We should make a slim brushless wing servo for competition gliders and small fixed-wing drones. It lies flat in the wing and moves a flap or aileron through an arm and pushrod. Buyers are specialist dealers and a few drone builders, about 3,000 a year. It's a premium product: they pay for precision, but not for a jeweller's hours. Gears get stripped in hard landings, so a dealer must be able to change them with hand tools and no soldering.

It has to drop into the wing frames people already own. Those take a body of 30 x 10 x 35.5 mm, the 10 being the wing's thickness; only the mounting lugs, the output and the lead may stick out. The frame takes 2 mm thick lugs with 3 mm holes through the thickness: two 36 mm apart, 3.85 mm below the top face, and one on the centre line 39.2 mm below the top face. Arms are the standard 25-tooth, 5 mm kind with an M2.5 screw. Supply is 4.8 to 8.4 V from the receiver, with the usual pulse signal and JR plug. At 8.2 V we want 1.02 N m at stall, 0.26 N m held for good, and 545°/s unloaded. Travel is 60° each way, with no more than 0.5° of free play at the arm. Keep it under 32 g. It lives inside a dry wing, so no waterproofing, but it does see knocks.

We're a small precision milling and gear-cutting shop. Our finest gear hob is module 0.3, and we have no reamers or grinding wheels for holes around 1 mm, so plan around that.

**Design reasoning**

Heights are from the body's underside. x runs along the 30 mm length from its middle, towards the output.

**What the wing asks for**

1. **Load cases.** A stall of 1.02 N m on a 10 mm arm puts 1.02 / 0.010 = 102 N in the pushrod. The lasting 0.26 N m puts 26 N there. The lasting load must suit every part for good; the stall is a short overload.

**Getting the power into 10 mm**

2. **The motor fills the whole thickness.** It is 10 mm in diameter and 20 mm long, and gives 6.3 mN m at 2.3 A. An 8 mm motor behind 1 mm walls would lose torque at least with its area: 6.3 x 0.64 = 4.0 mN m. Even at 70% efficiency that is 4.0 x 311 x 0.70 = 0.87 N m, which is too little. The 10.1 mm bore therefore breaks through both faces, and a 3.2 mm window on each side removes the feather edges.

3. **The speed sets the ratio.** 545°/s is 91 rpm and the motor runs at 28,300 rpm, so the train needs 311:1. Hall sensors in the motor let it hold torque at standstill.

**311:1 between motor and output**

4. **Five meshes stacked on two pins.** On separate shafts, the five centre distances add up to 25.65 mm. With half a motor and half an output wheel that is 35 mm, in a 30 mm body. Two fixed pins, A and B, carry two compound gears each and bring the output to 15.15 mm from the motor.

5. **Why not four meshes.** Each would need about 4.2:1. The thickness limits a module 0.3 wheel to about 28 teeth, so the pinions would have 7. A 7-tooth last pinion has a 1.71 mm root, which leaves 0.26 mm of wall round a 1.2 mm bore. The 10-tooth one has 0.7 mm.

6. **Teeth.** The pairs are 7:22, 8:28, 8:28, 9:26 and 10:28. Wheel widths grow with torque: 0.4, 0.5, 0.8, 1.5 and 3.2 mm. The pressure angle is 25°, and pinions are shifted by +0.6 for thick roots. The last mesh carries 1.02 / 0.0042 = 243 N. Its flanks see about 2,570 MPa at stall (268 N along the line of action, over 3.2 mm), and half that at the lasting load. So the gears are case-hardened steel, which bears about 1,500 MPa for good and 2,400 MPa briefly. A stall is 7% over that, so the last mesh must be at least 3.7 mm wide (3.2 x (2,570 / 2,400)²). With 7% lost in the last mesh, the 9:26 mesh before it sees about 2,530 MPa, so it must be at least 1.7 mm wide.

7. **Compound gears in two pieces.** A hob can't run out against a wheel beside the pinion. So the pinion is hobbed through its full length, its teeth are cut down at one end, and the wheel's matching bore is pressed on there. The spline carries the torque, so 0.01 mm of interference is enough and the bore stays free on its pin.

**Holding the output shaft**

8. **Bearings.** A 5 x 8 x 2 ball bearing sits in the lid and a 2 x 6 x 2.3 in the deck, 9.25 mm apart. At stall the teeth push with 268 N, of which 187 N goes to the upper bearing. A pushrod at mid-spline can add 137 N, making about 325 N against a static rating of about 120 N. The lower one sees up to about 116 N against 98 N. At the lasting load the figures are about 83 and 30 N, inside both ratings. Only 2.7 mm remains between the output wheel and the top face, so a 3 mm wide bearing won't go in.

9. **Stops.** A 1.6 mm rib under the output wheel meets the deck and two posts at ±65°, beyond the working ±60°. The contact is about 0.52 x 3.1 mm, so 314 N gives 195 MPa, which 6061-T6 bears. The lower bearing takes two thirds of that force, and with the teeth's share up to 209 + 81 = 290 N, far over its rating. So the controller keeps the output off them, but a knock or fault may not: the rollers that must replace the balls have to bear those 290 N.

**A case that keeps the gears in line**

10. **Three parts.** Gears go in from above, and motor and position sensor from below, so the deck must be open on both sides. It becomes a middle part 9.1 mm high, between a lid and a deep cup. All three are 6061-T6, milled and anodised. At 3,000 a year a casting die would still leave every seat to be milled.

11. **Four fits across the upper seam.** Close holes on both pins would absorb only ±0.01 mm of pitch error. So each fit gets one job. An 8.97 mm pilot in a 9 mm bore centres the lid across. Pin B (1.19 in 1.20) places it lengthwise, because it carries the last mesh. Pin A (0.99 in 1.02) is only steadied. A dowel in a short slot stops rotation. All four have a true position of 0.02 mm in both parts.

12. **Weight.** A pocket in the lid over the motor removes about 270 mm³, or 0.7 g.

**Sensing and wiring**

13. **Position sensor.** A 7 mm potentiometer sits on the output's own axis, so gear play doesn't enter its reading. A magnetic sensor would sit 15 mm from the motor's spinning magnet. The rotor is 0.03 mm tight on the shaft's flat-sided tail.

14. **Board and lead.** The 13.3 x 16 mm FR4 board stands beside the motor, screwed to a post under the deck and steadied by grooves in the cup. Three phase, five Hall and three sensor wires are soldered to it; none crosses a moving joint. Nothing is wired to the cup. The lead leaves through an NBR grommet in the floor.

**Making**

- Case parts: milled. In the lid and middle part, the seam fits are cut in one set-up with their datums.
- Pin holes and gear bores: drilled or turned, then sized with round broaches, since we can't ream or grind them. Gear bores are broached before hardening, so each lot is gauged.
- Wheels and pinions: 16MnCr5, turned, broached, hobbed and case-hardened.
- Output gear: turned, milled and hobbed, hardened, with ground journals and a plated spline, then graded by tooth thickness and marked.
- Grommet: moulded. Film on the cup's wall, facing the board: die-cut PET.
- Control board: etched FR4, with its parts soldered on.
- Bought: motor, potentiometer, bearings, needle rollers as gear pins, dowels, screws, plug.

**Assembly and gear changes**

1. Press the lower bearing, pins and dowels into the middle part.
2. Bond the pinion on the motor's flat, with a 0.02 mm gap so that its thin rim isn't stretched. Put the motor in from below and drive its two screws from above.
3. Press the wheels on their pinions, check that each spins on a pin, and stack gears 1 to 4 with grease.
4. Lower the output gear in; fit the lid with its bearing and clamp it down, since a loose lid adds play of its own. Measure the play at the arm, and try other grades of output gear until it is within 0.5° and the train runs freely.
5. Push the potentiometer on the tail and screw it up. Fit the board, solder, and run the servo in the open.
6. Stick the film into the cup, slide the cup on and tighten four M1.6 x 20 screws from above. Fit grommet and plug.

For new gears, undo the four screws and lift the lid. The output gear pulls out of the potentiometer (about 40 N, to be tested) and the rest lift off. A new output gear is of the old one's grade. With the lid screwed down again, check the play and free running as in step 4, because a new gear 4 can call for another grade.

For a new motor pinion, also take off the plug, grommet and cup, then the board, motor and potentiometer. Of the new set the potentiometer goes in first, with motor and board held aside, because the board covers one of its screws. Motor, board and gears follow.

**Check against the brief**

- Frame fit: met but for the grommet. The body is 30 x 10 x 35.5 mm, with lug holes at 36 and 39.2 mm. The grommet stands 0.8 mm below the floor, where only the lead may stick out, so it must be sunk flush.
- Arm and plug: met. The spline has 25 teeth on 4.98 mm and an M2.5 thread 4.5 mm deep; the plug is a three-contact JR.
- Stall torque 1.02 N m: not shown for motor and train. Their 6.3 mN m x 311 x 0.54 = 1.06 N m with poor lubrication is only 4% over, on an estimated friction, and a warm winding gives less. It must be measured warm, and the new winding chosen to suit. Missed in the load path: the last two meshes are too narrow, and both bearings can exceed their static ratings. Repeated stalls need testing too. Needle rollers must replace the balls in both, held in their outer rings so that none drops out when the output gear is drawn; their rating, their clearance and the shaft's end thrust have to be worked out.
- Lasting 0.26 N m: met for current, with the motor's heating still to be tested. Friction in the train helps to hold a load, so holding takes at most 0.26 / 311 = 0.84 mN m, or 0.31 A (2.3 x 0.84 / 6.3), under the controller's lasting limit of 0.5 A. Moving against that load with poor grease takes 0.57 A (0.31 / 0.54), which the controller allows for so short a time.
- Speed 545°/s: missed by the train's drag, still to be tested. The ratio gives it at 28,300 rpm, before that drag. The motor must be wound faster by as much, and then takes more current for its torque, so the current limit at stall must rise by as much. Even 30% more would bring the 0.31 A for holding only to 0.40 A.
- Travel: met, ±60° inside ±65° stops.
- Free play 0.5°: not settled by the estimate, which is about 0.49° with the ball bearings. With an output gear that suits any case it would be about 0.6°: 0.27° from the teeth and most of the rest from the pins. Pin A's easier fit adds a little, in exchange for lids that interchange. So the output gear is matched to its case for 0.008 mm less backlash (0.11° at 4.2 mm), which leaves 0.6 - 0.11 = 0.49°, and 0.004 mm between the teeth. With so little to spare, the play is measured on each servo and spare output gears are sold by grade. The needle rollers that must replace the balls may add only 0.01° (0.0007 mm at 4.2 mm), so their clearance can still make this a miss. Free running is still to be tested.
- Mass: met, 27.85 g against 32 g.
- Supply and signal: to be tested at 4.8 and 8.4 V. The 2.3 A at stall suits the 3 A plug, with 30% to spare for the faster winding.
- Gear change without soldering: met, if the 40 N pull proves right. The output gear and gears 1 to 4 are changed singly, though a new gear 4 can call for another grade of output gear. The motor pinion is bonded to a soldered motor, so a dealer couldn't change it alone. It is sold with motor, board, potentiometer and lead ready soldered, a set that five screws hold; the lead's plug clicks on last.
- Knocks: to be tested.
- Cost: not costed. Gauging, matching the output gears and the 0.02 mm positions add inspection time, and those hours must be worked out before release.

**Too much load for 10 mm**

Four changes are not in the model that follows: the rollers, the faster winding, the wider last two meshes and the flush grommet. All hold up release, and so do the count of inspection hours and the tests of the warm stall torque, of the motor's heating, and of free play and free running with the matched teeth.

design.py (build123d, millimetres) builds the pieces and their assembly, and ends with product, the parts list, where each made piece names the folder of its shop programs. Its other words: bodies: what moves as one, the first standing still; joins: how the copies of a body hold; joints: a tree, each at 0 in the pose drawn; stops: copies that meet at the end of a range; couples: gears, screws, belts and cables; cables: drawn only; order: each copy with the way it comes from, and how far; show: about six seconds of the product at work; stands: false if it is held, hung or bolted down; mounted: what a wall, door or bench holds; yearly: how many are made in a year; spec: the ratings, loads, sizes and flows of such a product; drives: what moves each axis; tools: tool points with their payload; tolerances: datums, sizes and fits that matter, by piece. Part 1 of 2:

FILE: design.py
"""Slim brushless wing servo: three milled case parts, a five-mesh spur train, a splined output."""

import math
from collections import namedtuple

from build123d import *


# Case. x runs toward the output; heights count from the case's underside.
CASE_L, CASE_W, CASE_H = 30, 10, 35.5
CORNER_R = 1.5
LOW_SEAM, HIGH_SEAM = 18.7, 27.8
EDGE = 0.15  # broken edges of the top and bottom faces
LEAD_IN, SEAT_LEAD, FINE_LEAD = 0.3, 0.2, 0.1  # lead-ins: the usual one, where the wall or the seat is short, and on gears and threads
WINDOW_W, WINDOW_FOOT, WINDOW_HEAD = 3.2, 4, 24.4  # the rear window is like the front one
SCREW_X, SCREW_Y = 13.4, 3.4
RECESS, RECESS_DEPTH = 3.2, 1.1

# Lugs: the three-point pattern of 10 mm wing servo frames.
LUG_T, LUG_R, LUG_ROOT_R, LUG_HOLE = 2, 2, 0.8, 3
LUG_SPAN, LUG_PITCH = 42, 36
LUG_HOLE_EDGE = 0.15
FOOT_W, FOOT_H, FOOT_HOLE_DROP = 10, 6.4, 3.7
FOOT_ROOT_R = 1

# Output: the standard 25-tooth 5 mm servo spline, with an M2.5 thread for the arm screw.
OUTPUT_X = 8.4
OUTPUT_HOLE = 5.5
SPLINE_TEETH, SPLINE_D, SPLINE_ROOT, SPLINE_ANGLE = 25, 4.98, 4.5, 60
SPLINE_FLAT = 0.15  # the floor of a groove, so that tooth and space are alike at half depth
SPLINE_H, SPLINE_NOSE_R, SPLINE_RUN_OUT = 3.3, 0.5, 0.85
ARM_THREAD, ARM_PITCH, ARM_SINK = 2.5, 0.45, 2.9
ARM_THREAD_DEPTH, ARM_DRILL, ARM_DRILL_DEPTH = 4.5, 2.05, 6
TRAVEL, STOP_ANGLE = 60, 65  # to each side

# Gear train, from the motor to the output: teeth, centre distance, wheel width, backlash, diameter over the pinion's topped teeth
Mesh = namedtuple("Mesh", "pinion wheel centres width backlash tip")
PIN_PITCH = 5.25
MESHES = [
    Mesh(7, 22, 4.2, 0.4, 0.04, 2.92),
    Mesh(8, 28, PIN_PITCH, 0.5, 0.03, 3.24),
    Mesh(8, 28, PIN_PITCH, 0.8, 0.015, 3.24),
    Mesh(9, 26, PIN_PITCH, 1.5, 0.012, 3.55),
    Mesh(10, 28, 5.7, 3.2, 0.004, 3.87),  # the output gear is matched to its case
]
MODULE, PRESSURE_ANGLE = 0.3, 25
SHIFT = 0.6  # of every pinion, for a thick root and rim; each wheel is shifted in to suit its centres, and thinned by the backlash
PIN_B_X = OUTPUT_X - MESHES[4].centres
PIN_A_X = PIN_B_X - PIN_PITCH
MOTOR_X = PIN_A_X - MESHES[0].centres
DECK = 25.5  # floor of the gear room under the first wheel
PROUD, WHEEL_GAP, END_PLAY = 0.1, 0.2, 0.05  # a thrust collar's height, the gap between two wheels, and the float of each stack
WHEEL_Z = [DECK + PROUD + sum(m.width + WHEEL_GAP for m in MESHES[:k]) for k in range(5)]  # underside of each wheel
WHEEL_TOP = [z + m.width for z, m in zip(WHEEL_Z, MESHES)]
HIGH_DECK = WHEEL_Z[1] - PROUD  # floor under the second wheel
CEILING = {"A": WHEEL_TOP[3] + 2 * WHEEL_GAP, "B": WHEEL_TOP[4] + WHEEL_GAP}
PIN_OF = {1: "A", 2: "B", 3: "A", 4: "B"}
PINION_FOOT = {1: PROUD, 2: PROUD, 3: 0, 4: 0}  # gears 1 and 2 stand on the deck, gears 3 and 4 on their collars
PINION_TOP = {1: WHEEL_Z[2], 2: WHEEL_Z[3], 3: CEILING["A"] - END_PLAY, 4: CEILING["B"] - END_PLAY}
TEETH_TOP = {n: WHEEL_TOP[n] + END_PLAY for n in PIN_OF}
HUB_D = {n: MODULE * MESHES[n].pinion + 0.2 for n in PIN_OF}  # the pinion's teeth, cut down, are the spline that drives its wheel
CORE_D = {n: d - 0.6 for n, d in HUB_D.items()}  # just under the roots: the thrust collars, and the wheel's bore before it is broached
HUB_MOUTH, HUB_MOUTH_ANGLE = 0.2, 120  # the wheel's countersink, over the hub's diameter
GRIP, PLAY = 0.01, 0.03  # interference of a wheel on its hub, light so that the bore stays free on its pin, and play of a slip fit
MOTOR_PINION_Z, MOTOR_PINION_L = DECK - 0.3, 1.4

# Output bearings: bore, outside, width, and the diameters of the two rings' lands; the journals are ground to h5, a push fit
Bearing = namedtuple("Bearing", "bore outside width inner_land outer_land")
UPPER, LOWER = Bearing(5, 8, 2, 5.8, 7.2), Bearing(2, 6, 2.3, 3.1, 4.8)  # MR85 and 692
UPPER_SEAT, LOWER_SEAT = UPPER.outside - 0.01, LOWER.outside - 0.01  # N7
LOWER_TOP = HIGH_DECK - 2 * PROUD
UPPER_Z, LOWER_Z = CEILING["B"], LOWER_TOP - LOWER.width
POT_Z = LOWER_Z - 0.8  # the deck's underside, which carries the potentiometer
NECK_D, COLLAR_D = 2.7, 5.7  # shoulders for the inner rings
RELIEF_D, RING_RELIEF = 6.8, 0.1  # keeps the roof off the inner ring
TAIL_Z, TAIL_FLAT, TAIL_FLAT_TOP = 20.6, 1.5, 23.4  # D-shaft in the potentiometer
STOP_W, STOP_R, STOP_BLEND, STOP_Z = 1.6, 3.6, 2, HIGH_DECK + WHEEL_GAP  # a rib under the output wheel

# Gear pins, pressed into the deck and steadied in the top case. With the teeth's backlash the output has about 0.49 deg of play.
PIN_X = {"A": PIN_A_X, "B": PIN_B_X}
PIN_BORE = {"A": 1, "B": 1.2}
PIN_PLAY, PIN_GRIP = 0.01, 0.01
PIN_D = {p: d - PIN_PLAY for p, d in PIN_BORE.items()}
PIN_SEAT = {p: d - PIN_GRIP for p, d in PIN_D.items()}
SOCKET_D = {"A": PIN_D["A"] + PLAY, "B": PIN_BORE["B"]}  # in the top case: close on B, which carries the last mesh; a slip fit on A, for the error in pitch
POSITION_ZONE = 0.02  # true position of the pin holes, the pilot and the dowel hole, on both sides of the upper seam
PIN_PILOT = {p: d - 0.1 for p, d in PIN_BORE.items()}  # as drilled
PIN_L, PIN_END = {"A": 6.8, "B": 11.8}, 0.2  # length and chamfer
PIN_DECK, PIN_Z = {"A": DECK, "B": HIGH_DECK}, {"A": WINDOW_HEAD, "B": POT_Z}  # each goes right through the deck
PIN_SOCKET = {p: PIN_Z[p] + PIN_L[p] + 0.1 - CEILING[p] for p in "AB"}  # depth in the top case
CHIP_ROOM = 0.2  # drilled on past the broach

# Rooms in the case
GEAR_ROOM_W, WELL_D, OUTPUT_ROOM_D, PINION_ROOM_D = 8.7, 7, 9, 5.2  # the well takes the first wheel
NECK_ROOM_D = LOWER_SEAT + 2 * FINE_LEAD
SWING_R, SWING_CORNER_R = STOP_R + 0.2, 1.25  # the stop rib's pocket
ATTIC_X, ATTIC_L, ATTIC_TOP = -7.6, 7, 34.5  # saves weight over the motor
PILOT_D, PILOT_TOP = OUTPUT_ROOM_D - PLAY, WHEEL_Z[4] - WHEEL_GAP  # two posts of this ring stop the output and centre the top case
BAY_X0, BAY_X1, BAY_W, BAY_R = -0.6, 11.9, 8.6, 2.1
BAY_X, BAY_L = (BAY_X0 + BAY_X1) / 2, BAY_X1 - BAY_X0
POT_BAY_X0 = PIN_B_X - 0.65  # leaves the broach a way out under pin B
POT_BAY_X, POT_BAY_L = (POT_BAY_X0 + BAY_X1) / 2, BAY_X1 - POT_BAY_X0
FLOOR, SUMP_D, GAP_W, GAP_Y = 1, 8.6, 3.2, 1  # the motor's wires pass through the sump and the gap in the web
DOWEL_D, DOWEL_L, DOWEL_X = 2, 5, 13.5  # each is captive between blind holes
DOWEL_DRILL, DOWEL_DRILL_DEPTH = 1.8, 3.4
DOWEL_OVER = 0.005  # the middle of m6
DOWEL_DEPTH = {0: DOWEL_L / 2, PLAY: DOWEL_L / 2 + 0.1}  # reamed, for a press fit and for a slip fit
DOWEL_SLOT = 0.15  # the bottom case's second hole is this much longer than wide, for the error in pitch
TOP_DOWEL_SLOT = 0.05  # the same in the top case, which pin B centres lengthwise; short, so that it still keeps the two bearings in line
CASE_THREAD, CASE_PITCH, CASE_DRILL, CASE_CLEAR = 1.6, 0.35, 1.25, 1.7
CASE_THREAD_DEPTH, CASE_DRILL_DEPTH = 4.8, 6

# Screws, miniature cross-recess pan heads to JCIS 10-70: thread, pitch, length, head diameter, head height
Screw = namedtuple("Screw", "d pitch length head_d head_h")
CASE_SCREW = Screw(CASE_THREAD, CASE_PITCH, 20, 2.8, 0.9)
MOTOR_SCREW = Screw(1.4, 0.3, 3, 2, 0.5)
POT_SCREW = Screw(CASE_THREAD, CASE_PITCH, 5, 2.4, 0.55)
BOARD_SCREW = POT_SCREW._replace(length=3)

# Motor: its face lies under the deck, its can shows in the windows.
MOTOR_D, MOTOR_L, MOTOR_BORE = 10, 20, 10.1
MOTOR_SHAFT, MOTOR_BOSS, MOTOR_BOSS_H = 1, 3.5, 0.7
MOTOR_FLAT, BOND_GAP = 0.9, 0.02  # the flat drives the pinion, which slides on and is bonded, so that its rim is not stretched
MOTOR_MOUTH_OFFSET = 0.5  # the bore's lead-in is two crescents, which run out before the windows
MOTOR_MOUTH_D = MOTOR_BORE + 2 * (LEAD_IN - MOTOR_MOUTH_OFFSET)
MOTOR_HOLES, MOTOR_HOLE_DEPTH, MOTOR_CLEAR = 6, 2.2, 1.5
MOTOR_CAP, MOTOR_MAGNET, MOTOR_AIR_GAP = 2.5, 4, 0.25

# Potentiometer
POT_W, POT_L, POT_H, POT_R = 7, 8.9, 2.8, 1.2
POT_END = 3.4  # from its axis to the end without screws
POT_BOSS, POT_BOSS_H, POT_ROTOR = LOWER.outer_land, 0.6, 3.2
POT_GRIP = 0.03  # the acetal rotor is a firm push on the D-shaft, and reads without play
POT_SCREW_X, POT_SCREW_Y = 4.2, 2.2
POT_PIN_Y, POT_PIN_PITCH, POT_PIN_L, POT_PIN_D = 2.6, 1.1, 0.8, 0.5

# Board: screwed to a post under the middle case, its upper edge against the seam face; two grooves in the bottom case steady it
BOARD_T, BOARD_H, BOARD_Y, BOARD_CORNER = 0.8, 16, -1.85, 0.6
BOARD_Z, BOARD_BACK = LOW_SEAM - BOARD_H, BOARD_Y + BOARD_T / 2
GROOVE_D, GROOVE_BITE, GROOVE_Z = 1.4, 0.4, BOARD_Z - 0.1
BOARD_L = BAY_L + 2 * GROOVE_BITE
POST_W, POST_T, POST_H = 2.5, 3.1, 3.6
POST_X, POST_Y = POT_BAY_X0 - POST_W / 2, BOARD_BACK + POST_T / 2
BOARD_SCREW_Z, BOARD_HOLE = LOW_SEAM - 2, 1.8
LOW_ROW, MID_ROW, HIGH_ROW = BOARD_Z + 1.1, LOW_SEAM - 2.7, LOW_SEAM - 1.1  # heights of the wire holes
LEAD_PADS = [(OUTPUT_X + k * 1.45, MID_ROW) for k in (-1, 0, 1)]  # ground, supply, signal
PHASE_PADS = [(1.9 + k * 1.8, LOW_ROW) for k in range(3)]
HALL_PADS = [(3.6 + k * 0.55, MID_ROW if k % 2 else HIGH_ROW) for k in range(5)]
POT_PADS = [(OUTPUT_X + k * POT_PIN_PITCH, HIGH_ROW) for k in (-1, 0, 1)]
FILM_L, FILM_H, FILM_T, FILM_R = 8.2, 15, 0.1, 1

# Lead, grommet and plug
LEAD_D, PHASE_D, HALL_D, POT_WIRE_D = 1.2, 0.6, 0.4, 0.5
LEAD_Y = 2.3
GROMMET_WALL, GROMMET_LIP, GROMMET_FLANGE = 0.8, 0.5, 0.8
GROMMET_SQUEEZE = 0.15  # a side; the slot closes the rubber on the lead, which relieves the soldered ends
GROMMET_L, GROMMET_W = 3 * LEAD_D + 2 * GROMMET_WALL, LEAD_D + 2 * GROMMET_WALL
PLUG_L, PLUG_W, PLUG_T, PLUG_PITCH, PLUG_KEY = 14, 7.9, 2.6, 2.54, 0.6  # JR servo plug
PLUG_X, PLUG_Y, LOOP_R = 4.5, 6.5, 6

UP, DOWN = (Align.CENTER, Align.CENTER, Align.MIN), (Align.CENTER, Align.CENTER, Align.MAX)
CORNERS = [(sx * SCREW_X, sy * SCREW_Y) for sx, sy in ((-1, -1), (1, -1), (1, 1), (-1, 1))]
MOTOR_SCREWS = [(MOTOR_X, side * MOTOR_HOLES / 2) for side in (-1, 1)]
POT_SCREWS = [(POT_SCREW_X, side * POT_SCREW_Y) for side in (-1, 1)]
GROOVES = [(BAY_X0, BOARD_Y), (BAY_X1, BOARD_Y)]


def level(z):
    return Plane.XY.offset(z)


def facing(x, y, z, way):
    """A place whose z points out of the face that a hole goes into: way is 1 on a top face, -1 on an underside."""
    return Location((x, y, z), (0 if way > 0 else 180, 0, 0))


def point_length(d, angle=140):
    return d / 2 / math.tan(math.radians(angle / 2))


def turned(points):
    """A solid of revolution about z, from its half section."""
    with BuildPart(mode=Mode.PRIVATE) as body:
        with BuildSketch(Plane.XZ):
            Polygon(*points, align=None)
        revolve(axis=Axis.Z)
    return body.part


def seat(d, depth, lead=SEAT_LEAD):
    """A flat-bottomed seat with its lead-in, down from z = 0."""
    return turned([(0, 0), (0, -depth), (d / 2, -depth), (d / 2, -lead), (d / 2 + lead, 0)])


def funnel(d):
    """A 90 degree countersink of that diameter, down from z = 0."""
    return turned([(0, 0), (0, -d / 2), (d / 2, 0)])


def stepped_hole(d, depth, drill, drill_depth, lead, point=140):
    """A reamed, broached or tapped blind hole, with the drilled hole that runs on under it."""
    return turned([(0, 0), (0, -drill_depth - point_length(drill, point)), (drill / 2, -drill_depth), (drill / 2, -depth), (d / 2, -depth), (d / 2, -lead), (d / 2 + lead, 0)])


def dowel_hole(play):
    return stepped_hole(DOWEL_D + play, DOWEL_DEPTH[play], DOWEL_DRILL, DOWEL_DRILL_DEPTH, SEAT_LEAD)


def case_outline():
    with BuildSketch(mode=Mode.PRIVATE) as plan:
        RectangleRounded(CASE_L, CASE_W, CORNER_R)
    return plan.sketch


def top_outline(root=True):
    """The top case in plan, with its lugs and the blends at their roots."""
    with BuildSketch(mode=Mode.PRIVATE) as plan:
        add(case_outline())
        Rectangle(LUG_SPAN, LUG_T)
        if root:
            fillet([v for v in plan.vertices() if abs(abs(v.X) - CASE_L / 2) + abs(abs(v.Y) - LUG_T / 2) < 1e-3], LUG_ROOT_R)
    return plan.sketch


def crown_outline():
    """The top face: the plan less the four recesses for the screw heads."""
    with BuildSketch(mode=Mode.PRIVATE) as plan:
        add(top_outline())
        with GridLocations(CASE_L, CASE_W, 2, 2):
            RectangleRounded(2 * RECESS, 2 * RECESS, RECESS / 2, mode=Mode.SUBTRACT)
    return plan.sketch


def gear_room():
    with BuildSketch(mode=Mode.PRIVATE) as plan:
        with Locations(((MOTOR_X + PIN_B_X) / 2, 0)):
            SlotCenterToCenter(PIN_B_X - MOTOR_X, GEAR_ROOM_W)
    return plan.sketch


def bay(x, length):
    with BuildSketch(mode=Mode.PRIVATE) as plan:
        with Locations((x, 0)):
            RectangleRounded(length, BAY_W, BAY_R)
    return plan.sketch


def attic():
    with BuildSketch(mode=Mode.PRIVATE) as plan:
        with Locations((ATTIC_X, 0)):
            RectangleRounded(ATTIC_L, GEAR_ROOM_W, BAY_R)
    return plan.sketch


def motor_bore():
    """The motor's bore with both windows, which take off the feather edges where it breaks out."""
    with BuildSketch(mode=Mode.PRIVATE) as plan:
        with Locations((MOTOR_X, 0)):
            Circle(MOTOR_BORE / 2)
            Rectangle(WINDOW_W, CASE_W + 2)
    return plan.sketch


def stop_face(along, side, off=0):
    """A point, from the output's axis, on the face that the stop rib meets at one end of its swing."""
    a, across = math.radians(STOP_ANGLE), STOP_W / 2 - off
    return along * math.cos(a) - across * math.sin(a), side * (along * math.sin(a) + across * math.cos(a))


def swing_pocket():
    """From the output's axis: the stop rib's swing, with the corners run on past its tip."""
    with BuildSketch(mode=Mode.PRIVATE) as plan:
        Circle(SWING_R)
        Polygon(*[stop_face(along, side) for along, side in ((0, -1), (2 * PILOT_D, -1), (2 * PILOT_D, 1), (0, 1))], align=None, mode=Mode.INTERSECT)
        for side in (-1, 1):
            SlotCenterPoint(stop_face(STOP_R - 1, side, SWING_CORNER_R), stop_face(STOP_R, side, SWING_CORNER_R), 2 * SWING_CORNER_R)
    return plan.sketch


def lug_hole():
    """Along z, through a lug that lies about z = 0, with both edges broken."""
    r, half, edge = LUG_HOLE / 2, LUG_T / 2, LUG_HOLE_EDGE
    return turned([(0, -half), (r + edge, -half), (r, edge - half), (r, half - edge), (r + edge, half), (0, half)])


def stop_outline():
    with BuildSketch(mode=Mode.PRIVATE) as plan:
        Circle(NECK_D / 2)
        Rectangle(2 * STOP_R, STOP_W, align=(Align.MIN, Align.CENTER))
        fillet([v for v in plan.vertices() if 0 < v.X < NECK_D / 2 and abs(v.Y) > 0.1], STOP_BLEND)
        Circle(STOP_R, mode=Mode.INTERSECT)
    return plan.sketch


def make_top_case():
    base, high = HIGH_SEAM, CASE_H - HIGH_SEAM
    with BuildPart() as case:
        extrude(top_outline(), amount=high - RECESS_DEPTH)
        extrude(level(high - RECESS_DEPTH) * crown_outline(), amount=RECESS_DEPTH)
        chamfer(case.edges().group_by(Axis.Z)[-1].filter_by(lambda e: abs(e.center().X) < LUG_SPAN / 2 - 0.1), EDGE)
        with BuildSketch(Plane.XZ):  # the lugs' corners
            with Locations((0, high / 2)):
                RectangleRounded(LUG_SPAN, high, LUG_R)
        extrude(amount=CASE_W, both=True, mode=Mode.INTERSECT)
        with Locations(*[Plane.XZ * Location((side * LUG_PITCH / 2, high / 2)) for side in (-1, 1)]):
            add(lug_hole(), mode=Mode.SUBTRACT)
        with BuildSketch():  # the dowel's slot
            with Locations((-DOWEL_X, 0)):
                SlotCenterToCenter(TOP_DOWEL_SLOT, DOWEL_D + PLAY)
        extrude(amount=DOWEL_DEPTH[PLAY], mode=Mode.SUBTRACT)
        chamfer(case.faces().sort_by(Axis.Z)[0].inner_wires()[0].edges(), SEAT_LEAD)
        extrude(gear_room(), amount=CEILING["A"] - base, mode=Mode.SUBTRACT)
        extrude(attic(), amount=ATTIC_TOP - base, mode=Mode.SUBTRACT)
        with Locations((PIN_B_X, 0)):
            Cylinder(PINION_ROOM_D / 2, CEILING["B"] - base, align=UP, mode=Mode.SUBTRACT)
        with Locations(facing(OUTPUT_X, 0, 0, -1)):
            add(seat(OUTPUT_ROOM_D, UPPER_Z - base), mode=Mode.SUBTRACT)
            Hole(OUTPUT_HOLE / 2)
        with Locations(facing(OUTPUT_X, 0, UPPER_Z - base, -1)):
            add(seat(UPPER_SEAT, UPPER.width), mode=Mode.SUBTRACT)
            Cylinder(RELIEF_D / 2, UPPER.width + RING_RELIEF, align=DOWN, mode=Mode.SUBTRACT)
        for p in "AB":
            with Locations(facing(PIN_X[p], 0, CEILING[p] - base, -1)):
                add(stepped_hole(SOCKET_D[p], PIN_SOCKET[p], PIN_PILOT[p], PIN_SOCKET[p] + CHIP_ROOM, LEAD_IN, 180), mode=Mode.SUBTRACT)
        with Locations(*CORNERS):
            Hole(CASE_CLEAR / 2)
    return case.part


def make_middle_case():
    base, high = LOW_SEAM, HIGH_SEAM - LOW_SEAM
    with BuildPart() as case:
        extrude(case_outline(), amount=high)
        with Locations((OUTPUT_X, 0, high)):
            Cylinder(PILOT_D / 2, PILOT_TOP - HIGH_SEAM, align=UP)
        chamfer(case.edges().group_by(Axis.Z)[-1], LEAD_IN)
        with Locations((POST_X, POST_Y)):
            Box(POST_W, POST_T, POST_H, align=DOWN)  # carries the board
        chamfer(case.edges().group_by(Axis.Z)[0], LEAD_IN)
        with Locations(Plane.XZ * Location((POST_X, BOARD_SCREW_Z - base))):
            Hole(BOARD_SCREW.d / 2)  # tapped M1.6
        with BuildSketch(level(HIGH_DECK - base)):
            add(gear_room())
            with Locations((OUTPUT_X, 0)):
                add(swing_pocket())
        extrude(amount=PILOT_TOP - HIGH_DECK, mode=Mode.SUBTRACT)
        with BuildSketch(level(DECK - base)):  # for the motor's pinion and screws, and the first wheel
            with Locations((MOTOR_X, 0)):
                Circle(GEAR_ROOM_W / 2)
            with Locations((PIN_A_X, 0)):
                Circle(WELL_D / 2)
        extrude(amount=HIGH_DECK - DECK, mode=Mode.SUBTRACT)
        with BuildSketch(level(high)):  # between the two stop posts
            with Locations((OUTPUT_X, 0)):
                Polygon(*[stop_face(along, side) for along, side in ((0, -1), (2 * PILOT_D, -1), (2 * PILOT_D, 1), (0, 1))], align=None)
        extrude(amount=PILOT_TOP - HIGH_SEAM, mode=Mode.SUBTRACT)
        extrude(motor_bore(), amount=WINDOW_HEAD - base, mode=Mode.SUBTRACT)
        extrude(bay(POT_BAY_X, POT_BAY_L), amount=POT_Z - base, mode=Mode.SUBTRACT)
        with Locations((OUTPUT_X, 0, LOWER_TOP - base)):
            Cylinder(NECK_ROOM_D / 2, PILOT_TOP - LOWER_TOP, align=UP, mode=Mode.SUBTRACT)
            add(seat(LOWER_SEAT, LOWER.width, FINE_LEAD), mode=Mode.SUBTRACT)
            Hole(POT_BOSS / 2)
        for p in "AB":
            with Locations((PIN_X[p], 0, PIN_DECK[p] - base)):
                add(seat(PIN_SEAT[p], PIN_DECK[p] - PIN_Z[p]), mode=Mode.SUBTRACT)
        with Locations((MOTOR_X, 0)):
            Hole(MOTOR_BOSS / 2)
        with Locations(*MOTOR_SCREWS):
            Hole(MOTOR_CLEAR / 2)
        with Locations(*POT_SCREWS):
            Hole(POT_SCREW.d / 2)  # tapped M1.6
        with Locations(facing(-DOWEL_X, 0, high, 1), facing(-DOWEL_X, 0, 0, -1), facing(DOWEL_X, 0, 0, -1)):
            add(dowel_hole(0), mode=Mode.SUBTRACT)
        with Locations(*CORNERS):
            Hole(CASE_CLEAR / 2)
    return case.part


def make_bottom_case():
    with BuildPart() as case:
        extrude(case_outline(), amount=LOW_SEAM)
        chamfer(case.edges().group_by(Axis.Z)[0], EDGE)
        Box(FOOT_W, LUG_T, FOOT_H, align=DOWN)
        along = case.edges().filter_by(Axis.X).filter_by(lambda e: abs(e.center().Z) < 1e-3 and abs(e.center().Y) < LUG_T)
        fillet(along, FOOT_ROOT_R)
        fillet(case.edges().group_by(Axis.Z)[0].filter_by(Axis.Y), LUG_R)
        with Locations(Plane.XZ * Location((0, -FOOT_HOLE_DROP))):
            add(lug_hole(), mode=Mode.SUBTRACT)
        with BuildSketch(level(LOW_SEAM)):  # the dowel's slot
            with Locations((DOWEL_X, 0)):
                SlotCenterToCenter(DOWEL_SLOT, DOWEL_D + PLAY)
        extrude(amount=-DOWEL_DEPTH[PLAY], mode=Mode.SUBTRACT)
        chamfer(case.faces().sort_by(Axis.Z)[-1].inner_wires()[0].edges(), SEAT_LEAD)
        with Locations((-DOWEL_X, 0, LOW_SEAM)):
            add(dowel_hole(PLAY), mode=Mode.SUBTRACT)
        extrude(level(WINDOW_FOOT) * motor_bore(), amount=LOW_SEAM, mode=Mode.SUBTRACT)
        with Locations(*[(MOTOR_X + side * MOTOR_MOUTH_OFFSET, 0, LOW_SEAM) for side in (-1, 1)]):
            add(funnel(MOTOR_MOUTH_D), mode=Mode.SUBTRACT)
        with BuildSketch(level(FLOOR)):
            add(bay(BAY_X, BAY_L))
            with Locations((MOTOR_X, 0)):
                Circle(SUMP_D / 2)
            with Locations((MOTOR_X, GAP_Y)):
                Rectangle(BAY_X - MOTOR_X, GAP_W, align=(Align.MIN, Align.CENTER))
        extrude(amount=LOW_SEAM, mode=Mode.SUBTRACT)
        with Locations(*[(x, y, LOW_SEAM) for x, y in GROOVES]):
            add(seat(GROOVE_D, LOW_SEAM - GROOVE_Z, LEAD_IN), mode=Mode.SUBTRACT)
        with BuildSketch():  # for the grommet
            with Locations((OUTPUT_X, LEAD_Y)):
                SlotOverall(GROMMET_L, GROMMET_W)
        extrude(amount=FLOOR, mode=Mode.SUBTRACT)
        with Locations(*[(x, y, LOW_SEAM) for x, y in CORNERS]):
            add(stepped_hole(CASE_THREAD, CASE_THREAD_DEPTH, CASE_DRILL, CASE_DRILL_DEPTH, FINE_LEAD), mode=Mode.SUBTRACT)  # tapped M1.6
    return case.part


def wheel_shift(mesh):
    """The shift at which the wheel meshes with its pinion at those centres."""
    alpha, teeth = math.radians(PRESSURE_ANGLE), mesh.pinion + mesh.wheel
    working = math.acos(MODULE * teeth / 2 * math.cos(alpha) / mesh.centres)
    return round((math.tan(working) - working - math.tan(alpha) + alpha) * teeth / 2 / math.tan(alpha) - SHIFT, 3)


def wheel_tip(mesh):
    return round(MODULE * (mesh.wheel + 2 + 2 * wheel_shift(mesh)), 2)


def gear_outline(teeth, shift, tip_d, thinning=0):
    """Involute teeth with rounded roots; the first tooth points along x."""
    alpha = math.radians(PRESSURE_ANGLE)
    pitch, tip = MODULE * teeth / 2, tip_d / 2
    base, root = pitch * math.cos(alpha), pitch + (shift - 1.25) * MODULE
    thick = MODULE * (math.pi / 2 + 2 * shift * math.tan(alpha)) - thinning
    start = max(base, root + 0.25 * MODULE)
    radii = [start + (tip - start) * (k / 6) ** 1.5 for k in range(7)]
    rolls = [math.acos(min(base / r, 1)) for r in radii]
    flank = [(r, thick / 2 / pitch + math.tan(alpha) - alpha - math.tan(a) + a) for r, a in zip(radii, rolls)]
    step, edges = 2 * math.pi / teeth, []

    def polar(r, angle):
        return Vector(r * math.cos(angle), r * math.sin(angle))

    for k in range(teeth):
        rising = [polar(r, k * step - half) for r, half in flank]
        falling = [polar(r, k * step + half) for r, half in reversed(flank)]
        edges += [
            Edge.make_spline(rising),
            Edge.make_three_point_arc(rising[-1], polar(tip, k * step), falling[0]),
            Edge.make_spline(falling),
            Edge.make_three_point_arc(falling[-1], polar(root, (k + 0.5) * step), polar(start, (k + 1) * step - flank[0][1])),
        ]
    return Face(Wire(edges))


def pinion_outline(mesh):
    return gear_outline(mesh.pinion, SHIFT, mesh.tip)


def wheel_outline(mesh):
    return gear_outline(mesh.wheel, wheel_shift(mesh), wheel_tip(mesh), mesh.backlash)


def flatted(d, flat):
    """A D-shaped section, its flat at that distance along x."""
    with BuildSketch(mode=Mode.PRIVATE) as plan:
        Circle(d / 2)
        with Locations((flat, 0)):
            Rectangle(d, d, align=(Align.MIN, Align.CENTER), mode=Mode.SUBTRACT)
    return plan.sketch


def wheel_turn(n):
    """A tooth of the wheel points at the pinion that drives it."""
    return 0 if n == 3 else 180


def pinion_turn(n):
    """A gap of the pinion faces the wheel that it drives."""
    return (180 if n == 2 else 0) + 180 / MESHES[n].pinion


def hub_outline(n, d, turn=0):
    with BuildSketch(mode=Mode.PRIVATE) as plan:
        add(pinion_outline(MESHES[n]), rotation=turn)
        Circle(d / 2, mode=Mode.INTERSECT)
    return plan.sketch


def make_wheel(n):
    """The wheel of compound gear n"""
    mesh = MESHES[n - 1]
    with BuildPart() as wheel:
        extrude(wheel_outline(mesh), amount=mesh.width)
        with Locations((0, 0, mesh.width)):
            CounterSinkHole(CORE_D[n] / 2, (HUB_D[n] + HUB_MOUTH) / 2, counter_sink_angle=HUB_MOUTH_ANGLE)
        extrude(hub_outline(n, HUB_D[n], pinion_turn(n) - wheel_turn(n)), amount=mesh.width, mode=Mode.SUBTRACT)
    return wheel.part


def make_pinion(n):
    """The pinion of compound gear n; its wheel is pressed on the splined hub, up to the shoulder"""
    mesh, hub, foot = MESHES[n], MESHES[n - 1].width, PINION_FOOT[n]
    bore = PIN_BORE[PIN_OF[n]]
    with BuildPart() as pinion:
        Cylinder((HUB_D[n] + GRIP) / 2, hub, align=UP)
        chamfer(pinion.edges().group_by(Axis.Z)[0], FINE_LEAD)
        extrude(pinion_outline(mesh), amount=hub, mode=Mode.INTERSECT)
        extrude(level(hub) * pinion_outline(mesh), amount=TEETH_TOP[n] - WHEEL_TOP[n - 1])
        with Locations((0, 0, -foot)):  # the thrust collars
            Cylinder(CORE_D[n] / 2, foot + PINION_TOP[n] - WHEEL_Z[n - 1], align=UP)
        with Locations(facing(0, 0, -foot, -1)):
            CounterSinkHole(bore / 2, bore / 2 + FINE_LEAD, counter_sink_angle=90)
    return pinion.part


def make_wheel_1():
    return make_wheel(1)


def make_wheel_2():
    return make_wheel(2)


def make_wheel_3():
    return make_wheel(3)


def make_wheel_4():
    return make_wheel(4)


def make_pinion_1():
    return make_pinion(1)


def make_pinion_2():
    return make_pinion(2)


def make_pinion_3():
    return make_pinion(3)


def make_pinion_4():
    return make_pinion(4)


def motor_pinion_bore():
    return flatted(MOTOR_SHAFT + BOND_GAP, MOTOR_FLAT - (MOTOR_SHAFT - BOND_GAP) / 2)


def make_motor_pinion():
    with BuildPart() as pinion:
        extrude(pinion_outline(MESHES[0]), amount=MOTOR_PINION_L)
        extrude(motor_pinion_bore(), amount=MOTOR_PINION_L, mode=Mode.SUBTRACT)
        with Locations(facing(0, 0, 0, -1)):
            add(funnel(MOTOR_SHAFT + 2 * FINE_LEAD), mode=Mode.SUBTRACT)
    return pinion.part


def make_output_gear():
    base, mesh = WHEEL_Z[4], MESHES[4]
    tip, spline = CASE_H + SPLINE_H - base, UPPER_Z + UPPER.width - base
    with BuildPart() as gear:
        with BuildSketch(level(TAIL_Z - base)):
            add(flatted(LOWER.bore, TAIL_FLAT - LOWER.bore / 2))
        extrude(amount=TAIL_FLAT_TOP - TAIL_Z)
        chamfer(gear.edges().group_by(Axis.Z)[0], SEAT_LEAD)
        with Locations((0, 0, spline)):
            Cylinder(SPLINE_D / 2, tip - spline, align=UP)
        fillet(gear.edges().group_by(Axis.Z)[-1], SPLINE_NOSE_R)
        with BuildSketch(level(spline)):
            with PolarLocations(SPLINE_ROOT / 2, SPLINE_TEETH):
                floor, flare = SPLINE_FLAT / 2, 0.3 * math.tan(math.radians(SPLINE_ANGLE / 2))
                Polygon((0, floor), (0, -floor), (0.3, -floor - flare), (0.3, floor + flare), align=None)
        extrude(amount=tip, mode=Mode.SUBTRACT)
        with Locations((0, 0, spline)):  # the grooves run out above the journal
            Cone(SPLINE_D / 2 - 0.02, SPLINE_ROOT / 2 - 0.02, SPLINE_RUN_OUT, align=UP)
        Cylinder(UPPER.bore / 2, spline, align=UP)
        Cylinder(COLLAR_D / 2, UPPER_Z - END_PLAY - base, align=UP)
        extrude(wheel_outline(mesh), amount=mesh.width)
        Cylinder(NECK_D / 2, base - LOWER_TOP, align=DOWN)
        Cylinder(LOWER.bore / 2, base - TAIL_FLAT_TOP, align=DOWN)
        extrude(stop_outline(), amount=base - STOP_Z, dir=(0, 0, -1))
        with Locations((0, 0, tip)):
            add(stepped_hole(ARM_THREAD, ARM_THREAD_DEPTH, ARM_DRILL, ARM_DRILL_DEPTH, (ARM_SINK - ARM_THREAD) / 2), mode=Mode.SUBTRACT)
    return gear.part


def plain_pin(d, length, edge):
    with BuildPart() as pin:
        Cylinder(d / 2, length, align=UP)
        chamfer(pin.edges().filter_by(GeomType.CIRCLE), edge)
    return pin.part


def make_gear_pin_a():
    return plain_pin(PIN_D["A"], PIN_L["A"], PIN_END)


def make_gear_pin_b():
    return plain_pin(PIN_D["B"], PIN_L["B"], PIN_END)


def make_dowel():
    return plain_pin(DOWEL_D + DOWEL_OVER, DOWEL_L, PIN_END)


def ring(inside, outside, width, edge=0):
    with BuildPart() as part:
        Cylinder(outside / 2, width, align=UP)
        Hole(inside / 2)
        if edge:
            chamfer(part.edges().filter_by(GeomType.CIRCLE), edge)
    return part.part


def make_inner_ring(bearing):
    return ring(bearing.bore, bearing.inner_land, bearing.width, 0.08)


def make_outer_ring(bearing):
    """With the balls and their cage as one band"""
    with BuildPart() as part:
        add(ring(bearing.outer_land, bearing.outside, bearing.width, 0.08))
        with Locations((0, 0, 0.2)):
            add(ring(bearing.inner_land + 0.06, bearing.outer_land + 0.1, bearing.width - 0.4))
    return part.part


def make_screw(size):
    with BuildPart() as screw:
        Cylinder(size.head_d / 2, size.head_h, align=UP)
        fillet(screw.edges().group_by(Axis.Z)[-1], 0.6 * size.head_h)
        Cylinder(size.d / 2, size.length, align=DOWN)
        chamfer(screw.edges().group_by(Axis.Z)[0], size.pitch / 2)
        across, deep = 0.6 * size.head_d, 0.55 * size.d
        for plane in (Plane.XZ, Plane.YZ):  # cross recess
            with BuildSketch(plane):
                with Locations((0, size.head_h)):
                    Polygon((-across / 2, 0), (-across / 7, -deep), (across / 7, -deep), (across / 2, 0), align=None)
            extrude(amount=across / 9, both=True, mode=Mode.SUBTRACT)
        with Locations((0, 0, size.head_h)):
            Cone(across / 10, across / 3.5, deep, align=DOWN, mode=Mode.SUBTRACT)
    return screw.part


def make_motor_stator():
    """Sleeve, winding and end caps as one body; its face is z = 0."""
    with BuildPart() as stator:
        Cylinder(MOTOR_D / 2, MOTOR_L, align=DOWN)
        chamfer(stator.edges().group_by(Axis.Z)[0], LEAD_IN)
        chamfer(stator.edges().group_by(Axis.Z)[-1], FINE_LEAD)
        Cylinder((MOTOR_BOSS - PLAY) / 2, MOTOR_BOSS_H, align=UP)
        chamfer(stator.edges().group_by(Axis.Z)[-1], LEAD_IN)
        with Locations((0, 0, -MOTOR_CAP)):
            Cylinder(MOTOR_MAGNET / 2 + MOTOR_AIR_GAP, MOTOR_L - 2 * MOTOR_CAP, align=DOWN, mode=Mode.SUBTRACT)
        with Locations((0, 0, 1 - MOTOR_L)):
            Cylinder((MOTOR_SHAFT + PLAY) / 2, 2 * MOTOR_L, align=UP, mode=Mode.SUBTRACT)
        with GridLocations(0, MOTOR_HOLES, 1, 2):
            Cylinder(MOTOR_SCREW.d / 2, MOTOR_HOLE_DEPTH, align=DOWN, mode=Mode.SUBTRACT)  # tapped M1.4
    return stator.part


def make_motor_rotor():
    seat_z = MOTOR_PINION_Z - WINDOW_HEAD
    with BuildPart() as rotor:
        Cylinder(MOTOR_SHAFT / 2, seat_z + MOTOR_PINION_L, align=UP)
        chamfer(rotor.edges().group_by(Axis.Z)[-1], SEAT_LEAD)
        with Locations((MOTOR_FLAT, 0, seat_z)):
            Box(MOTOR_SHAFT, MOTOR_SHAFT, MOTOR_PINION_L, align=UP, mode=Mode.SUBTRACT)
        Cylinder(MOTOR_SHAFT / 2, MOTOR_L - 1.1, align=DOWN)
        with Locations((0, 0, -MOTOR_CAP - END_PLAY)):
            Cylinder(MOTOR_MAGNET / 2, MOTOR_L - 2 * (MOTOR_CAP + END_PLAY), align=DOWN)
    return rotor.part


def make_potentiometer_body():
    """Its mounting face is z = 0; the screws go through its full height"""
    with BuildPart() as body:
        with BuildSketch():
            with Locations((POT_END, 0)):
                RectangleRounded(POT_L, POT_W, POT_R, align=(Align.MAX, Align.CENTER))
            with Locations(*[(x - OUTPUT_X, y) for x, y in POT_SCREWS]):
                Circle(CASE_CLEAR / 2, mode=Mode.SUBTRACT)
        extrude(amount=-POT_H)
        Cylinder((POT_BOSS - PLAY) / 2, POT_BOSS_H, align=UP)
        chamfer(body.edges().group_by(Axis.Z)[-1], LEAD_IN)
        with Locations((0, 0, 0.3 - POT_H)):
            Cylinder((POT_ROTOR + 2 * PLAY) / 2, 2 * POT_H, align=UP, mode=Mode.SUBTRACT)
        with Locations((0, POT_PIN_Y, -POT_H)):
            with GridLocations(POT_PIN_PITCH, 0, 3, 1):
                Cylinder(POT_PIN_D / 2, POT_PIN_L, align=DOWN)
    return body.part


def make_potentiometer_rotor():
    with BuildPart() as rotor:
        with BuildSketch(level(0.35 - POT_H)):
            Circle(POT_ROTOR / 2)
            add(flatted(LOWER.bore - POT_GRIP, TAIL_FLAT - LOWER.bore / 2), mode=Mode.SUBTRACT)
        extrude(amount=POT_H - 0.05)
        chamfer(rotor.faces().sort_by(Axis.Z)[-1].inner_wires()[0].edges(), LEAD_IN)
    return rotor.part


def make_control_board():
    """The chamfered corners lead it into its grooves"""
    with BuildPart() as board:
        with BuildSketch() as plan:
            Rectangle(BOARD_L, BOARD_H)
            chamfer(plan.vertices().group_by(Axis.Y)[0], BOARD_CORNER)
            with Locations((POST_X - BAY_X, BOARD_SCREW_Z - BOARD_Z - BOARD_H / 2)):
                Circle(BOARD_HOLE / 2, mode=Mode.SUBTRACT)
        extrude(amount=BOARD_T)
    return board.part


def make_insulating_film():
    with BuildPart() as film:
        with BuildSketch():
            RectangleRounded(FILM_L, FILM_H, FILM_R)
        extrude(amount=FILM_T)
    return film.part


def make_grommet():
    with BuildPart() as grommet:
        with BuildSketch():
            SlotOverall(GROMMET_L + 2 * GROMMET_SQUEEZE, GROMMET_W + 2 * GROMMET_SQUEEZE)
        extrude(amount=FLOOR)
        with BuildSketch(level(-GROMMET_FLANGE), level(FLOOR)):
            SlotOverall(GROMMET_L + 2 * GROMMET_LIP, GROMMET_W + 2 * GROMMET_LIP)
        extrude(amount=GROMMET_FLANGE)
        ends = grommet.edges().group_by(Axis.Z)
        fillet(ends[0] + ends[-1], GROMMET_LIP)
        with BuildSketch():
            SlotOverall(3 * LEAD_D, LEAD_D)
        extrude(amount=FLOOR + GROMMET_FLANGE, both=True, mode=Mode.SUBTRACT)
    return grommet.part


def make_plug():
    """The wires enter at y = 0"""
    with BuildPart() as plug:
        Box(PLUG_W, PLUG_L, PLUG_T, align=(Align.CENTER, Align.MIN, Align.MIN))
        chamfer(plug.edges().filter_by(Axis.Y).group_by(Axis.Z)[0], PLUG_KEY)
        for y, side, way in ((0, 1.6, 1), (PLUG_L, 1, -1)):  # wire entries and pin entries
            with Locations((0, y + way * 1.5, PLUG_T / 2)):
                with GridLocations(PLUG_PITCH, 0, 3, 1):
                    Box(side, 3, side, mode=Mode.SUBTRACT)
        with Locations((0, 0.6 * PLUG_L, PLUG_T)):  # latch windows
            with GridLocations(PLUG_PITCH, 0, 3, 1):
                Box(1.4, 3, 0.8, mode=Mode.SUBTRACT)
    return plug.part


def at(x, y, z):
    """From heights on the case to the product's frame, whose floor is the tip of the lower lug."""
    return (x, y, z + FOOT_H)


def place(x, y, z, turn=0, flip=0):
    return Location(at(x, y, z), (flip, 0, turn))


def wheel_place(n):
    return place(PIN_X[PIN_OF[n]], 0, WHEEL_Z[n - 1], wheel_turn(n))


def pinion_place(n):
    return place(PIN_X[PIN_OF[n]], 0, WHEEL_Z[n - 1], pinion_turn(n))

if __name__ == "__main__":
    case_screw, motor_screw, pot_screw = make_screw(CASE_SCREW), make_screw(MOTOR_SCREW), make_screw(POT_SCREW)
    dowel, motor_turn = make_dowel(), 180 / MESHES[0].pinion
    assembly = Compound(children=[
        place(0, 0, 0) * make_bottom_case(),  # Bottom case-1
        place(0, 0, LOW_SEAM) * make_middle_case(),  # Middle case-1
        place(0, 0, HIGH_SEAM) * make_top_case(),  # Top case-1
        *[place(x, y, CASE_H - RECESS_DEPTH, 20 * k) * case_screw for k, (x, y) in enumerate(CORNERS)],  # Case screw
        *[place(x, 0, seam - DOWEL_L / 2) * dowel for x, seam in ((DOWEL_X, LOW_SEAM), (-DOWEL_X, LOW_SEAM), (-DOWEL_X, HIGH_SEAM))],  # Dowel
        place(MOTOR_X, 0, WINDOW_HEAD) * make_motor_stator(),  # Motor stator-1
        place(MOTOR_X, 0, WINDOW_HEAD, motor_turn) * make_motor_rotor(),  # Motor rotor-1
        *[place(x, y, DECK) * motor_screw for x, y in MOTOR_SCREWS],  # Motor screw
        place(MOTOR_X, 0, MOTOR_PINION_Z, motor_turn) * make_motor_pinion(),  # Motor pinion-1
        place(PIN_A_X, 0, PIN_Z["A"]) * make_gear_pin_a(),  # Gear pin A-1
        place(PIN_B_X, 0, PIN_Z["B"]) * make_gear_pin_b(),  # Gear pin B-1
        wheel_place(1) * make_wheel_1(),  # Wheel 1-1
        wheel_place(2) * make_wheel_2(),  # Wheel 2-1
        wheel_place(3) * make_wheel_3(),  # Wheel 3-1
        wheel_place(4) * make_wheel_4(),  # Wheel 4-1
        pinion_place(1) * make_pinion_1(),  # Pinion 1-1
        pinion_place(2) * make_pinion_2(),  # Pinion 2-1
        pinion_place(3) * make_pinion_3(),  # Pinion 3-1
        pinion_place(4) * make_pinion_4(),  # Pinion 4-1
        place(OUTPUT_X, 0, WHEEL_Z[4]) * make_output_gear(),  # Output gear-1
        place(OUTPUT_X, 0, UPPER_Z) * make_inner_ring(UPPER),  # Upper bearing inner ring-1
        place(OUTPUT_X, 0, UPPER_Z) * make_outer_ring(UPPER),  # Upper bearing outer ring-1
        place(OUTPUT_X, 0, LOWER_Z) * make_inner_ring(LOWER),  # Lower bearing inner ring-1
        place(OUTPUT_X, 0, LOWER_Z) * make_outer_ring(LOWER),  # Lower bearing outer ring-1
        place(OUTPUT_X, 0, POT_Z) * make_potentiometer_body(),  # Potentiometer body-1
        place(OUTPUT_X, 0, POT_Z) * make_potentiometer_rotor(),  # Potentiometer rotor-1
        *[place(x, y, POT_Z - POT_H, flip=180) * pot_screw for x, y in POT_SCREWS],  # Potentiometer screw
        place(BAY_X, BOARD_BACK, BOARD_Z + BOARD_H / 2, flip=90) * make_control_board(),  # Control board-1
        place(POST_X, BOARD_BACK - BOARD_T, BOARD_SCREW_Z, flip=90) * make_screw(BOARD_SCREW),  # Board screw-1
        place(BAY_X, FILM_T - BAY_W / 2, BOARD_Z + BOARD_H / 2, flip=90) * make_insulating_film(),  # Insulating film-1
        place(OUTPUT_X, LEAD_Y, 0) * make_grommet(),  # Grommet-1
        Location((PLUG_X, PLUG_Y - PLUG_T / 2, PLUG_W / 2), (-90, 0, 90)) * make_plug(),  # Plug-1
    ])

# Wiring
X, Y, Z = [1, 0, 0], [0, 1, 0], [0, 0, 1]
LEFT, FRONT, BELOW = [-1, 0, 0], [0, -1, 0], [0, 0, -1]


def wire(d, colour, *way):
    return {"d": d, "finish": f"{colour} plastic", "through": [["case", list(at(*point)), heading] for point, heading in way]}


def lead_wire(k, colour):
    """Down through the grommet, back along the floor, and round to the plug, which stands on its edge."""
    x, ground, middle = OUTPUT_X + (k - 1) * LEAD_D, LEAD_D / 2 - FOOT_H, PLUG_W / 2 - FOOT_H
    stacked, contact = middle + (k - 1) * LEAD_D, middle + (k - 1) * PLUG_PITCH
    loop_x, loop_y, twist = OUTPUT_X + LOOP_R, PLUG_Y + 2 * LOOP_R, 0.85 * (k - 1) * LEAD_D
    return wire(
        LEAD_D, colour,
        ((LEAD_PADS[k][0], BOARD_BACK, MID_ROW), Y),
        ((x, LEAD_Y, MID_ROW - (LEAD_Y - BOARD_BACK)), BELOW),
        ((x, LEAD_Y, FLOOR + GROMMET_FLANGE), BELOW),
        ((x, LEAD_Y, -GROMMET_FLANGE), BELOW),
        ((x, LEAD_Y - GROMMET_FLANGE - ground, ground), Y),
        ((x, loop_y, ground), Y),
        ((loop_x, loop_y + LOOP_R - twist, middle - 1.5 + twist), X),
        ((loop_x + LOOP_R, loop_y, stacked), FRONT),
        ((loop_x + LOOP_R - 1, PLUG_Y + LOOP_R, stacked), [-0.3, -1, 0]),
        ((loop_x - 1.5, PLUG_Y, stacked), LEFT),
        ((PLUG_X, PLUG_Y, contact), LEFT),
        ((PLUG_X - 3, PLUG_Y, contact), LEFT),
    )


def phase_wire(k, colour):
    """Down from the motor's foot, along the floor, and round into its hole."""
    y, foot, run = GAP_Y - 0.2 + k * 0.7, WINDOW_HEAD - MOTOR_L, FLOOR + 0.5
    x, z = PHASE_PADS[k]
    return wire(
        PHASE_D, colour,
        ((MOTOR_X - 2.5, y, foot), BELOW),
        ((MOTOR_X + 0.4, y, run), X),
        ((BAY_X0 - 2, y, run), X),
        ((x - (y - BOARD_BACK), y, z - 0.6), [1, 0, 0.4]),
        ((x, BOARD_BACK, z), FRONT),
    )


def hall_wire(k, colour):
    """Over the phase wires, and up the back of the board."""
    y, foot = GAP_Y - 0.6 + k * 0.45, WINDOW_HEAD - MOTOR_L
    x, z = HALL_PADS[k]
    return wire(
        HALL_D, colour,
        ((MOTOR_X + 1.2, y, foot), BELOW),
        ((MOTOR_X + 2.7, y, foot - 1.5), X),
        ((BAY_X0 - 2, y, foot - 1.5), X),
        ((BAY_X0 + 0.6, y, foot + 1.1), Z),
        ((x, y, z - (y - BOARD_BACK)), Z),
        ((x, BOARD_BACK, z), FRONT),
    )


def pot_wire(k, colour):
    x, z = POT_PADS[k]
    tip = POT_Z - POT_H - POT_PIN_L
    return wire(POT_WIRE_D, colour, ((x, POT_PIN_Y, tip), BELOW), ((x, POT_PIN_Y - (tip - z), z), FRONT), ((x, BOARD_BACK, z), FRONT))


def bought_screw(size, grams):
    return {"bought": f"pan head screw M{size.d} x {size.length}, cross recess, JCIS 10-70, with locking patch", "material": "steel, nickel plated", "finish": "nickel", "grams": grams,
            "threads": [{"male": True, "d": size.d, "pitch": size.pitch, "from": [0, 0, 0], "to": [0, 0, -size.length]}]}


def bought_ring(name, bearing, grams):
    return {"bought": f"ball bearing {name}, {bearing.bore} x {bearing.outside} x {bearing.width}", "material": "bearing steel 100Cr6", "finish": "steel", "grams": grams}


def bought_pin(p, grams):
    return {"bought": f"needle roller {PIN_BORE[p]} x {PIN_L[p]}, 60 HRC, ground, gauge -{PIN_PLAY} mm", "material": "bearing steel 100Cr6", "finish": "steel", "grams": grams}


def hinge(name, x, z, **more):
    return {"name": name, "type": "hinge", "on": "case", "moves": name, "at": list(at(x, 0, z)), "axis": Z, **more}


def seam_fits(base, top, fits):
    """Tolerances of the case part between those heights; each fit is x, diameter and height. Datums: the upper seam, the pilot and the front face."""
    features = [{"at": [x, 0, z - base], "d": d, "position": POSITION_ZONE} for x, d, z in fits]
    return {"datums": [[-DOWEL_X, SCREW_Y / 2, HIGH_SEAM - base], features[0]["at"], [0, -CASE_W / 2, (top - base) / 2]], "features": features}


def put(*copies, way=Z, travel=12):
    return {"put": list(copies), "from": way, "travel": travel}


ALUMINIUM, GEAR_STEEL = "aluminium 6061-T6", "case-hardening steel 16MnCr5"
MOTOR = "brushless motor 10 x 20 with Hall sensors, 8.2 V, 2.3 A and 6.3 mN m at stall, 28300 rpm, shaft 1 with a flat"
POT = "servo potentiometer 7 mm, 5k linear, 220 deg, hollow D rotor, a press fit on a shaft of 2"
SHAFTS = ["motor", "gear 1", "gear 2", "gear 3", "gear 4", "output"]
PINIONS = ["Motor pinion-1", *[f"Pinion {n}-1" for n in PIN_OF]]
WHEELS = [*[f"Wheel {n}-1" for n in PIN_OF], "Output gear-1"]

product = {
    "name": "Slim brushless wing servo, 30 x 10 x 35.5",
    "yearly": 3000,
    "pieces": {
        "Top case": {"folder": "top_case", "material": ALUMINIUM, "finish": "#d8dcdc anodised aluminium"},
        "Middle case": {"folder": "middle_case", "material": ALUMINIUM, "finish": "#a80c2a anodised aluminium"},
        "Bottom case": {"folder": "bottom_case", "material": ALUMINIUM, "finish": "#d8dcdc anodised aluminium"},
        "Output gear": {"folder": "output_gear", "material": GEAR_STEEL, "finish": "chrome"},
        "Motor pinion": {"folder": "motor_pinion", "material": GEAR_STEEL, "finish": "steel"},
        **{f"Wheel {n}": {"folder": f"wheel_{n}", "material": GEAR_STEEL, "finish": "steel"} for n in PIN_OF},
        **{f"Pinion {n}": {"folder": f"pinion_{n}", "material": GEAR_STEEL, "finish": "steel"} for n in PIN_OF},
        "Control board": {"folder": "control_board", "material": "FR4", "finish": "green"},
        "Insulating film": {"folder": "insulating_film", "material": "PET", "finish": "#d08a20 plastic"},
        "Grommet": {"folder": "grommet", "material": "rubber NBR", "finish": "black rubber"},
        "Case screw": bought_screw(CASE_SCREW, 0.3),
        "Motor screw": bought_screw(MOTOR_SCREW, 0.04),
        "Potentiometer screw": bought_screw(POT_SCREW, 0.09),
        "Board screw": bought_screw(BOARD_SCREW, 0.06),
        "Dowel": {"bought": "ISO2338 2x5"},
        "Gear pin A": bought_pin("A", 0.04),
        "Gear pin B": bought_pin("B", 0.1),
        "Upper bearing inner ring": bought_ring("MR85", UPPER, 0.09),
        "Upper bearing outer ring": bought_ring("MR85", UPPER, 0.17),
        "Lower bearing inner ring": bought_ring("692", LOWER, 0.07),
        "Lower bearing outer ring": bought_ring("692", LOWER, 0.21),
        "Motor stator": {"bought": MOTOR, "material": "steel, nickel plated", "finish": "#a39a80 nickel", "grams": 6.1,
                         "threads": [{"male": False, "d": MOTOR_SCREW.d, "pitch": MOTOR_SCREW.pitch, "from": [0, y, 0], "to": [0, y, -MOTOR_HOLE_DEPTH]} for _, y in MOTOR_SCREWS]},
        "Motor rotor": {"bought": MOTOR, "material": "stainless steel", "finish": "steel", "grams": 1.4},
        "Potentiometer body": {"bought": POT, "material": "PBT-GF30", "finish": "black plastic", "grams": 0.3},
        "Potentiometer rotor": {"bought": POT, "material": "acetal (POM)", "finish": "white plastic", "grams": 0.03},
        "Plug": {"bought": "JR servo plug, 3 contacts at 2.54 mm, 3 A", "material": "PA6", "finish": "black plastic", "grams": 0.45},
    },
    "bodies": {
        "case": ["Bottom case-1", "Middle case-1", "Top case-1"],
        "output": ["Output gear-1", "Upper bearing inner ring-1", "Lower bearing inner ring-1", "Potentiometer rotor-1"],
        **{f"gear {n}": [f"Wheel {n}-1", f"Pinion {n}-1"] for n in PIN_OF},
        "motor": ["Motor rotor-1", "Motor pinion-1"],
    },
    "joins": [
        *[[f"Wheel {n}-1", f"Pinion {n}-1", "press"] for n in PIN_OF],  # the spline carries the torque
        *[[f"Gear pin {p}-1", "Middle case-1", "press"] for p in "AB"],
        *[[f"Dowel-{k}", "Middle case-1", "press"] for k in (1, 2, 3)],
        ["Motor pinion-1", "Motor rotor-1", "glue"],  # anaerobic retaining compound; the flat carries the torque
        ["Upper bearing outer ring-1", "Top case-1", "press"],
        ["Lower bearing outer ring-1", "Middle case-1", "press"],
        ["Potentiometer rotor-1", "Output gear-1", "press"],
        ["Insulating film-1", "Bottom case-1", "glue"],  # self-adhesive
        ["Grommet-1", "Bottom case-1", "snap"],
    ],
    "joints": [
        hinge("output", OUTPUT_X, UPPER_Z, range=[-STOP_ANGLE, STOP_ANGLE]),  # from stop to stop; the controller uses TRAVEL
        *[hinge(f"gear {n}", PIN_X[p], WHEEL_Z[n - 1]) for n, p in PIN_OF.items()],
        hinge("motor", MOTOR_X, WINDOW_HEAD),
    ],
    "stops": [{"joint": "output", "at": side * STOP_ANGLE, "between": ["Output gear-1", "Middle case-1"]} for side in (-1, 1)],
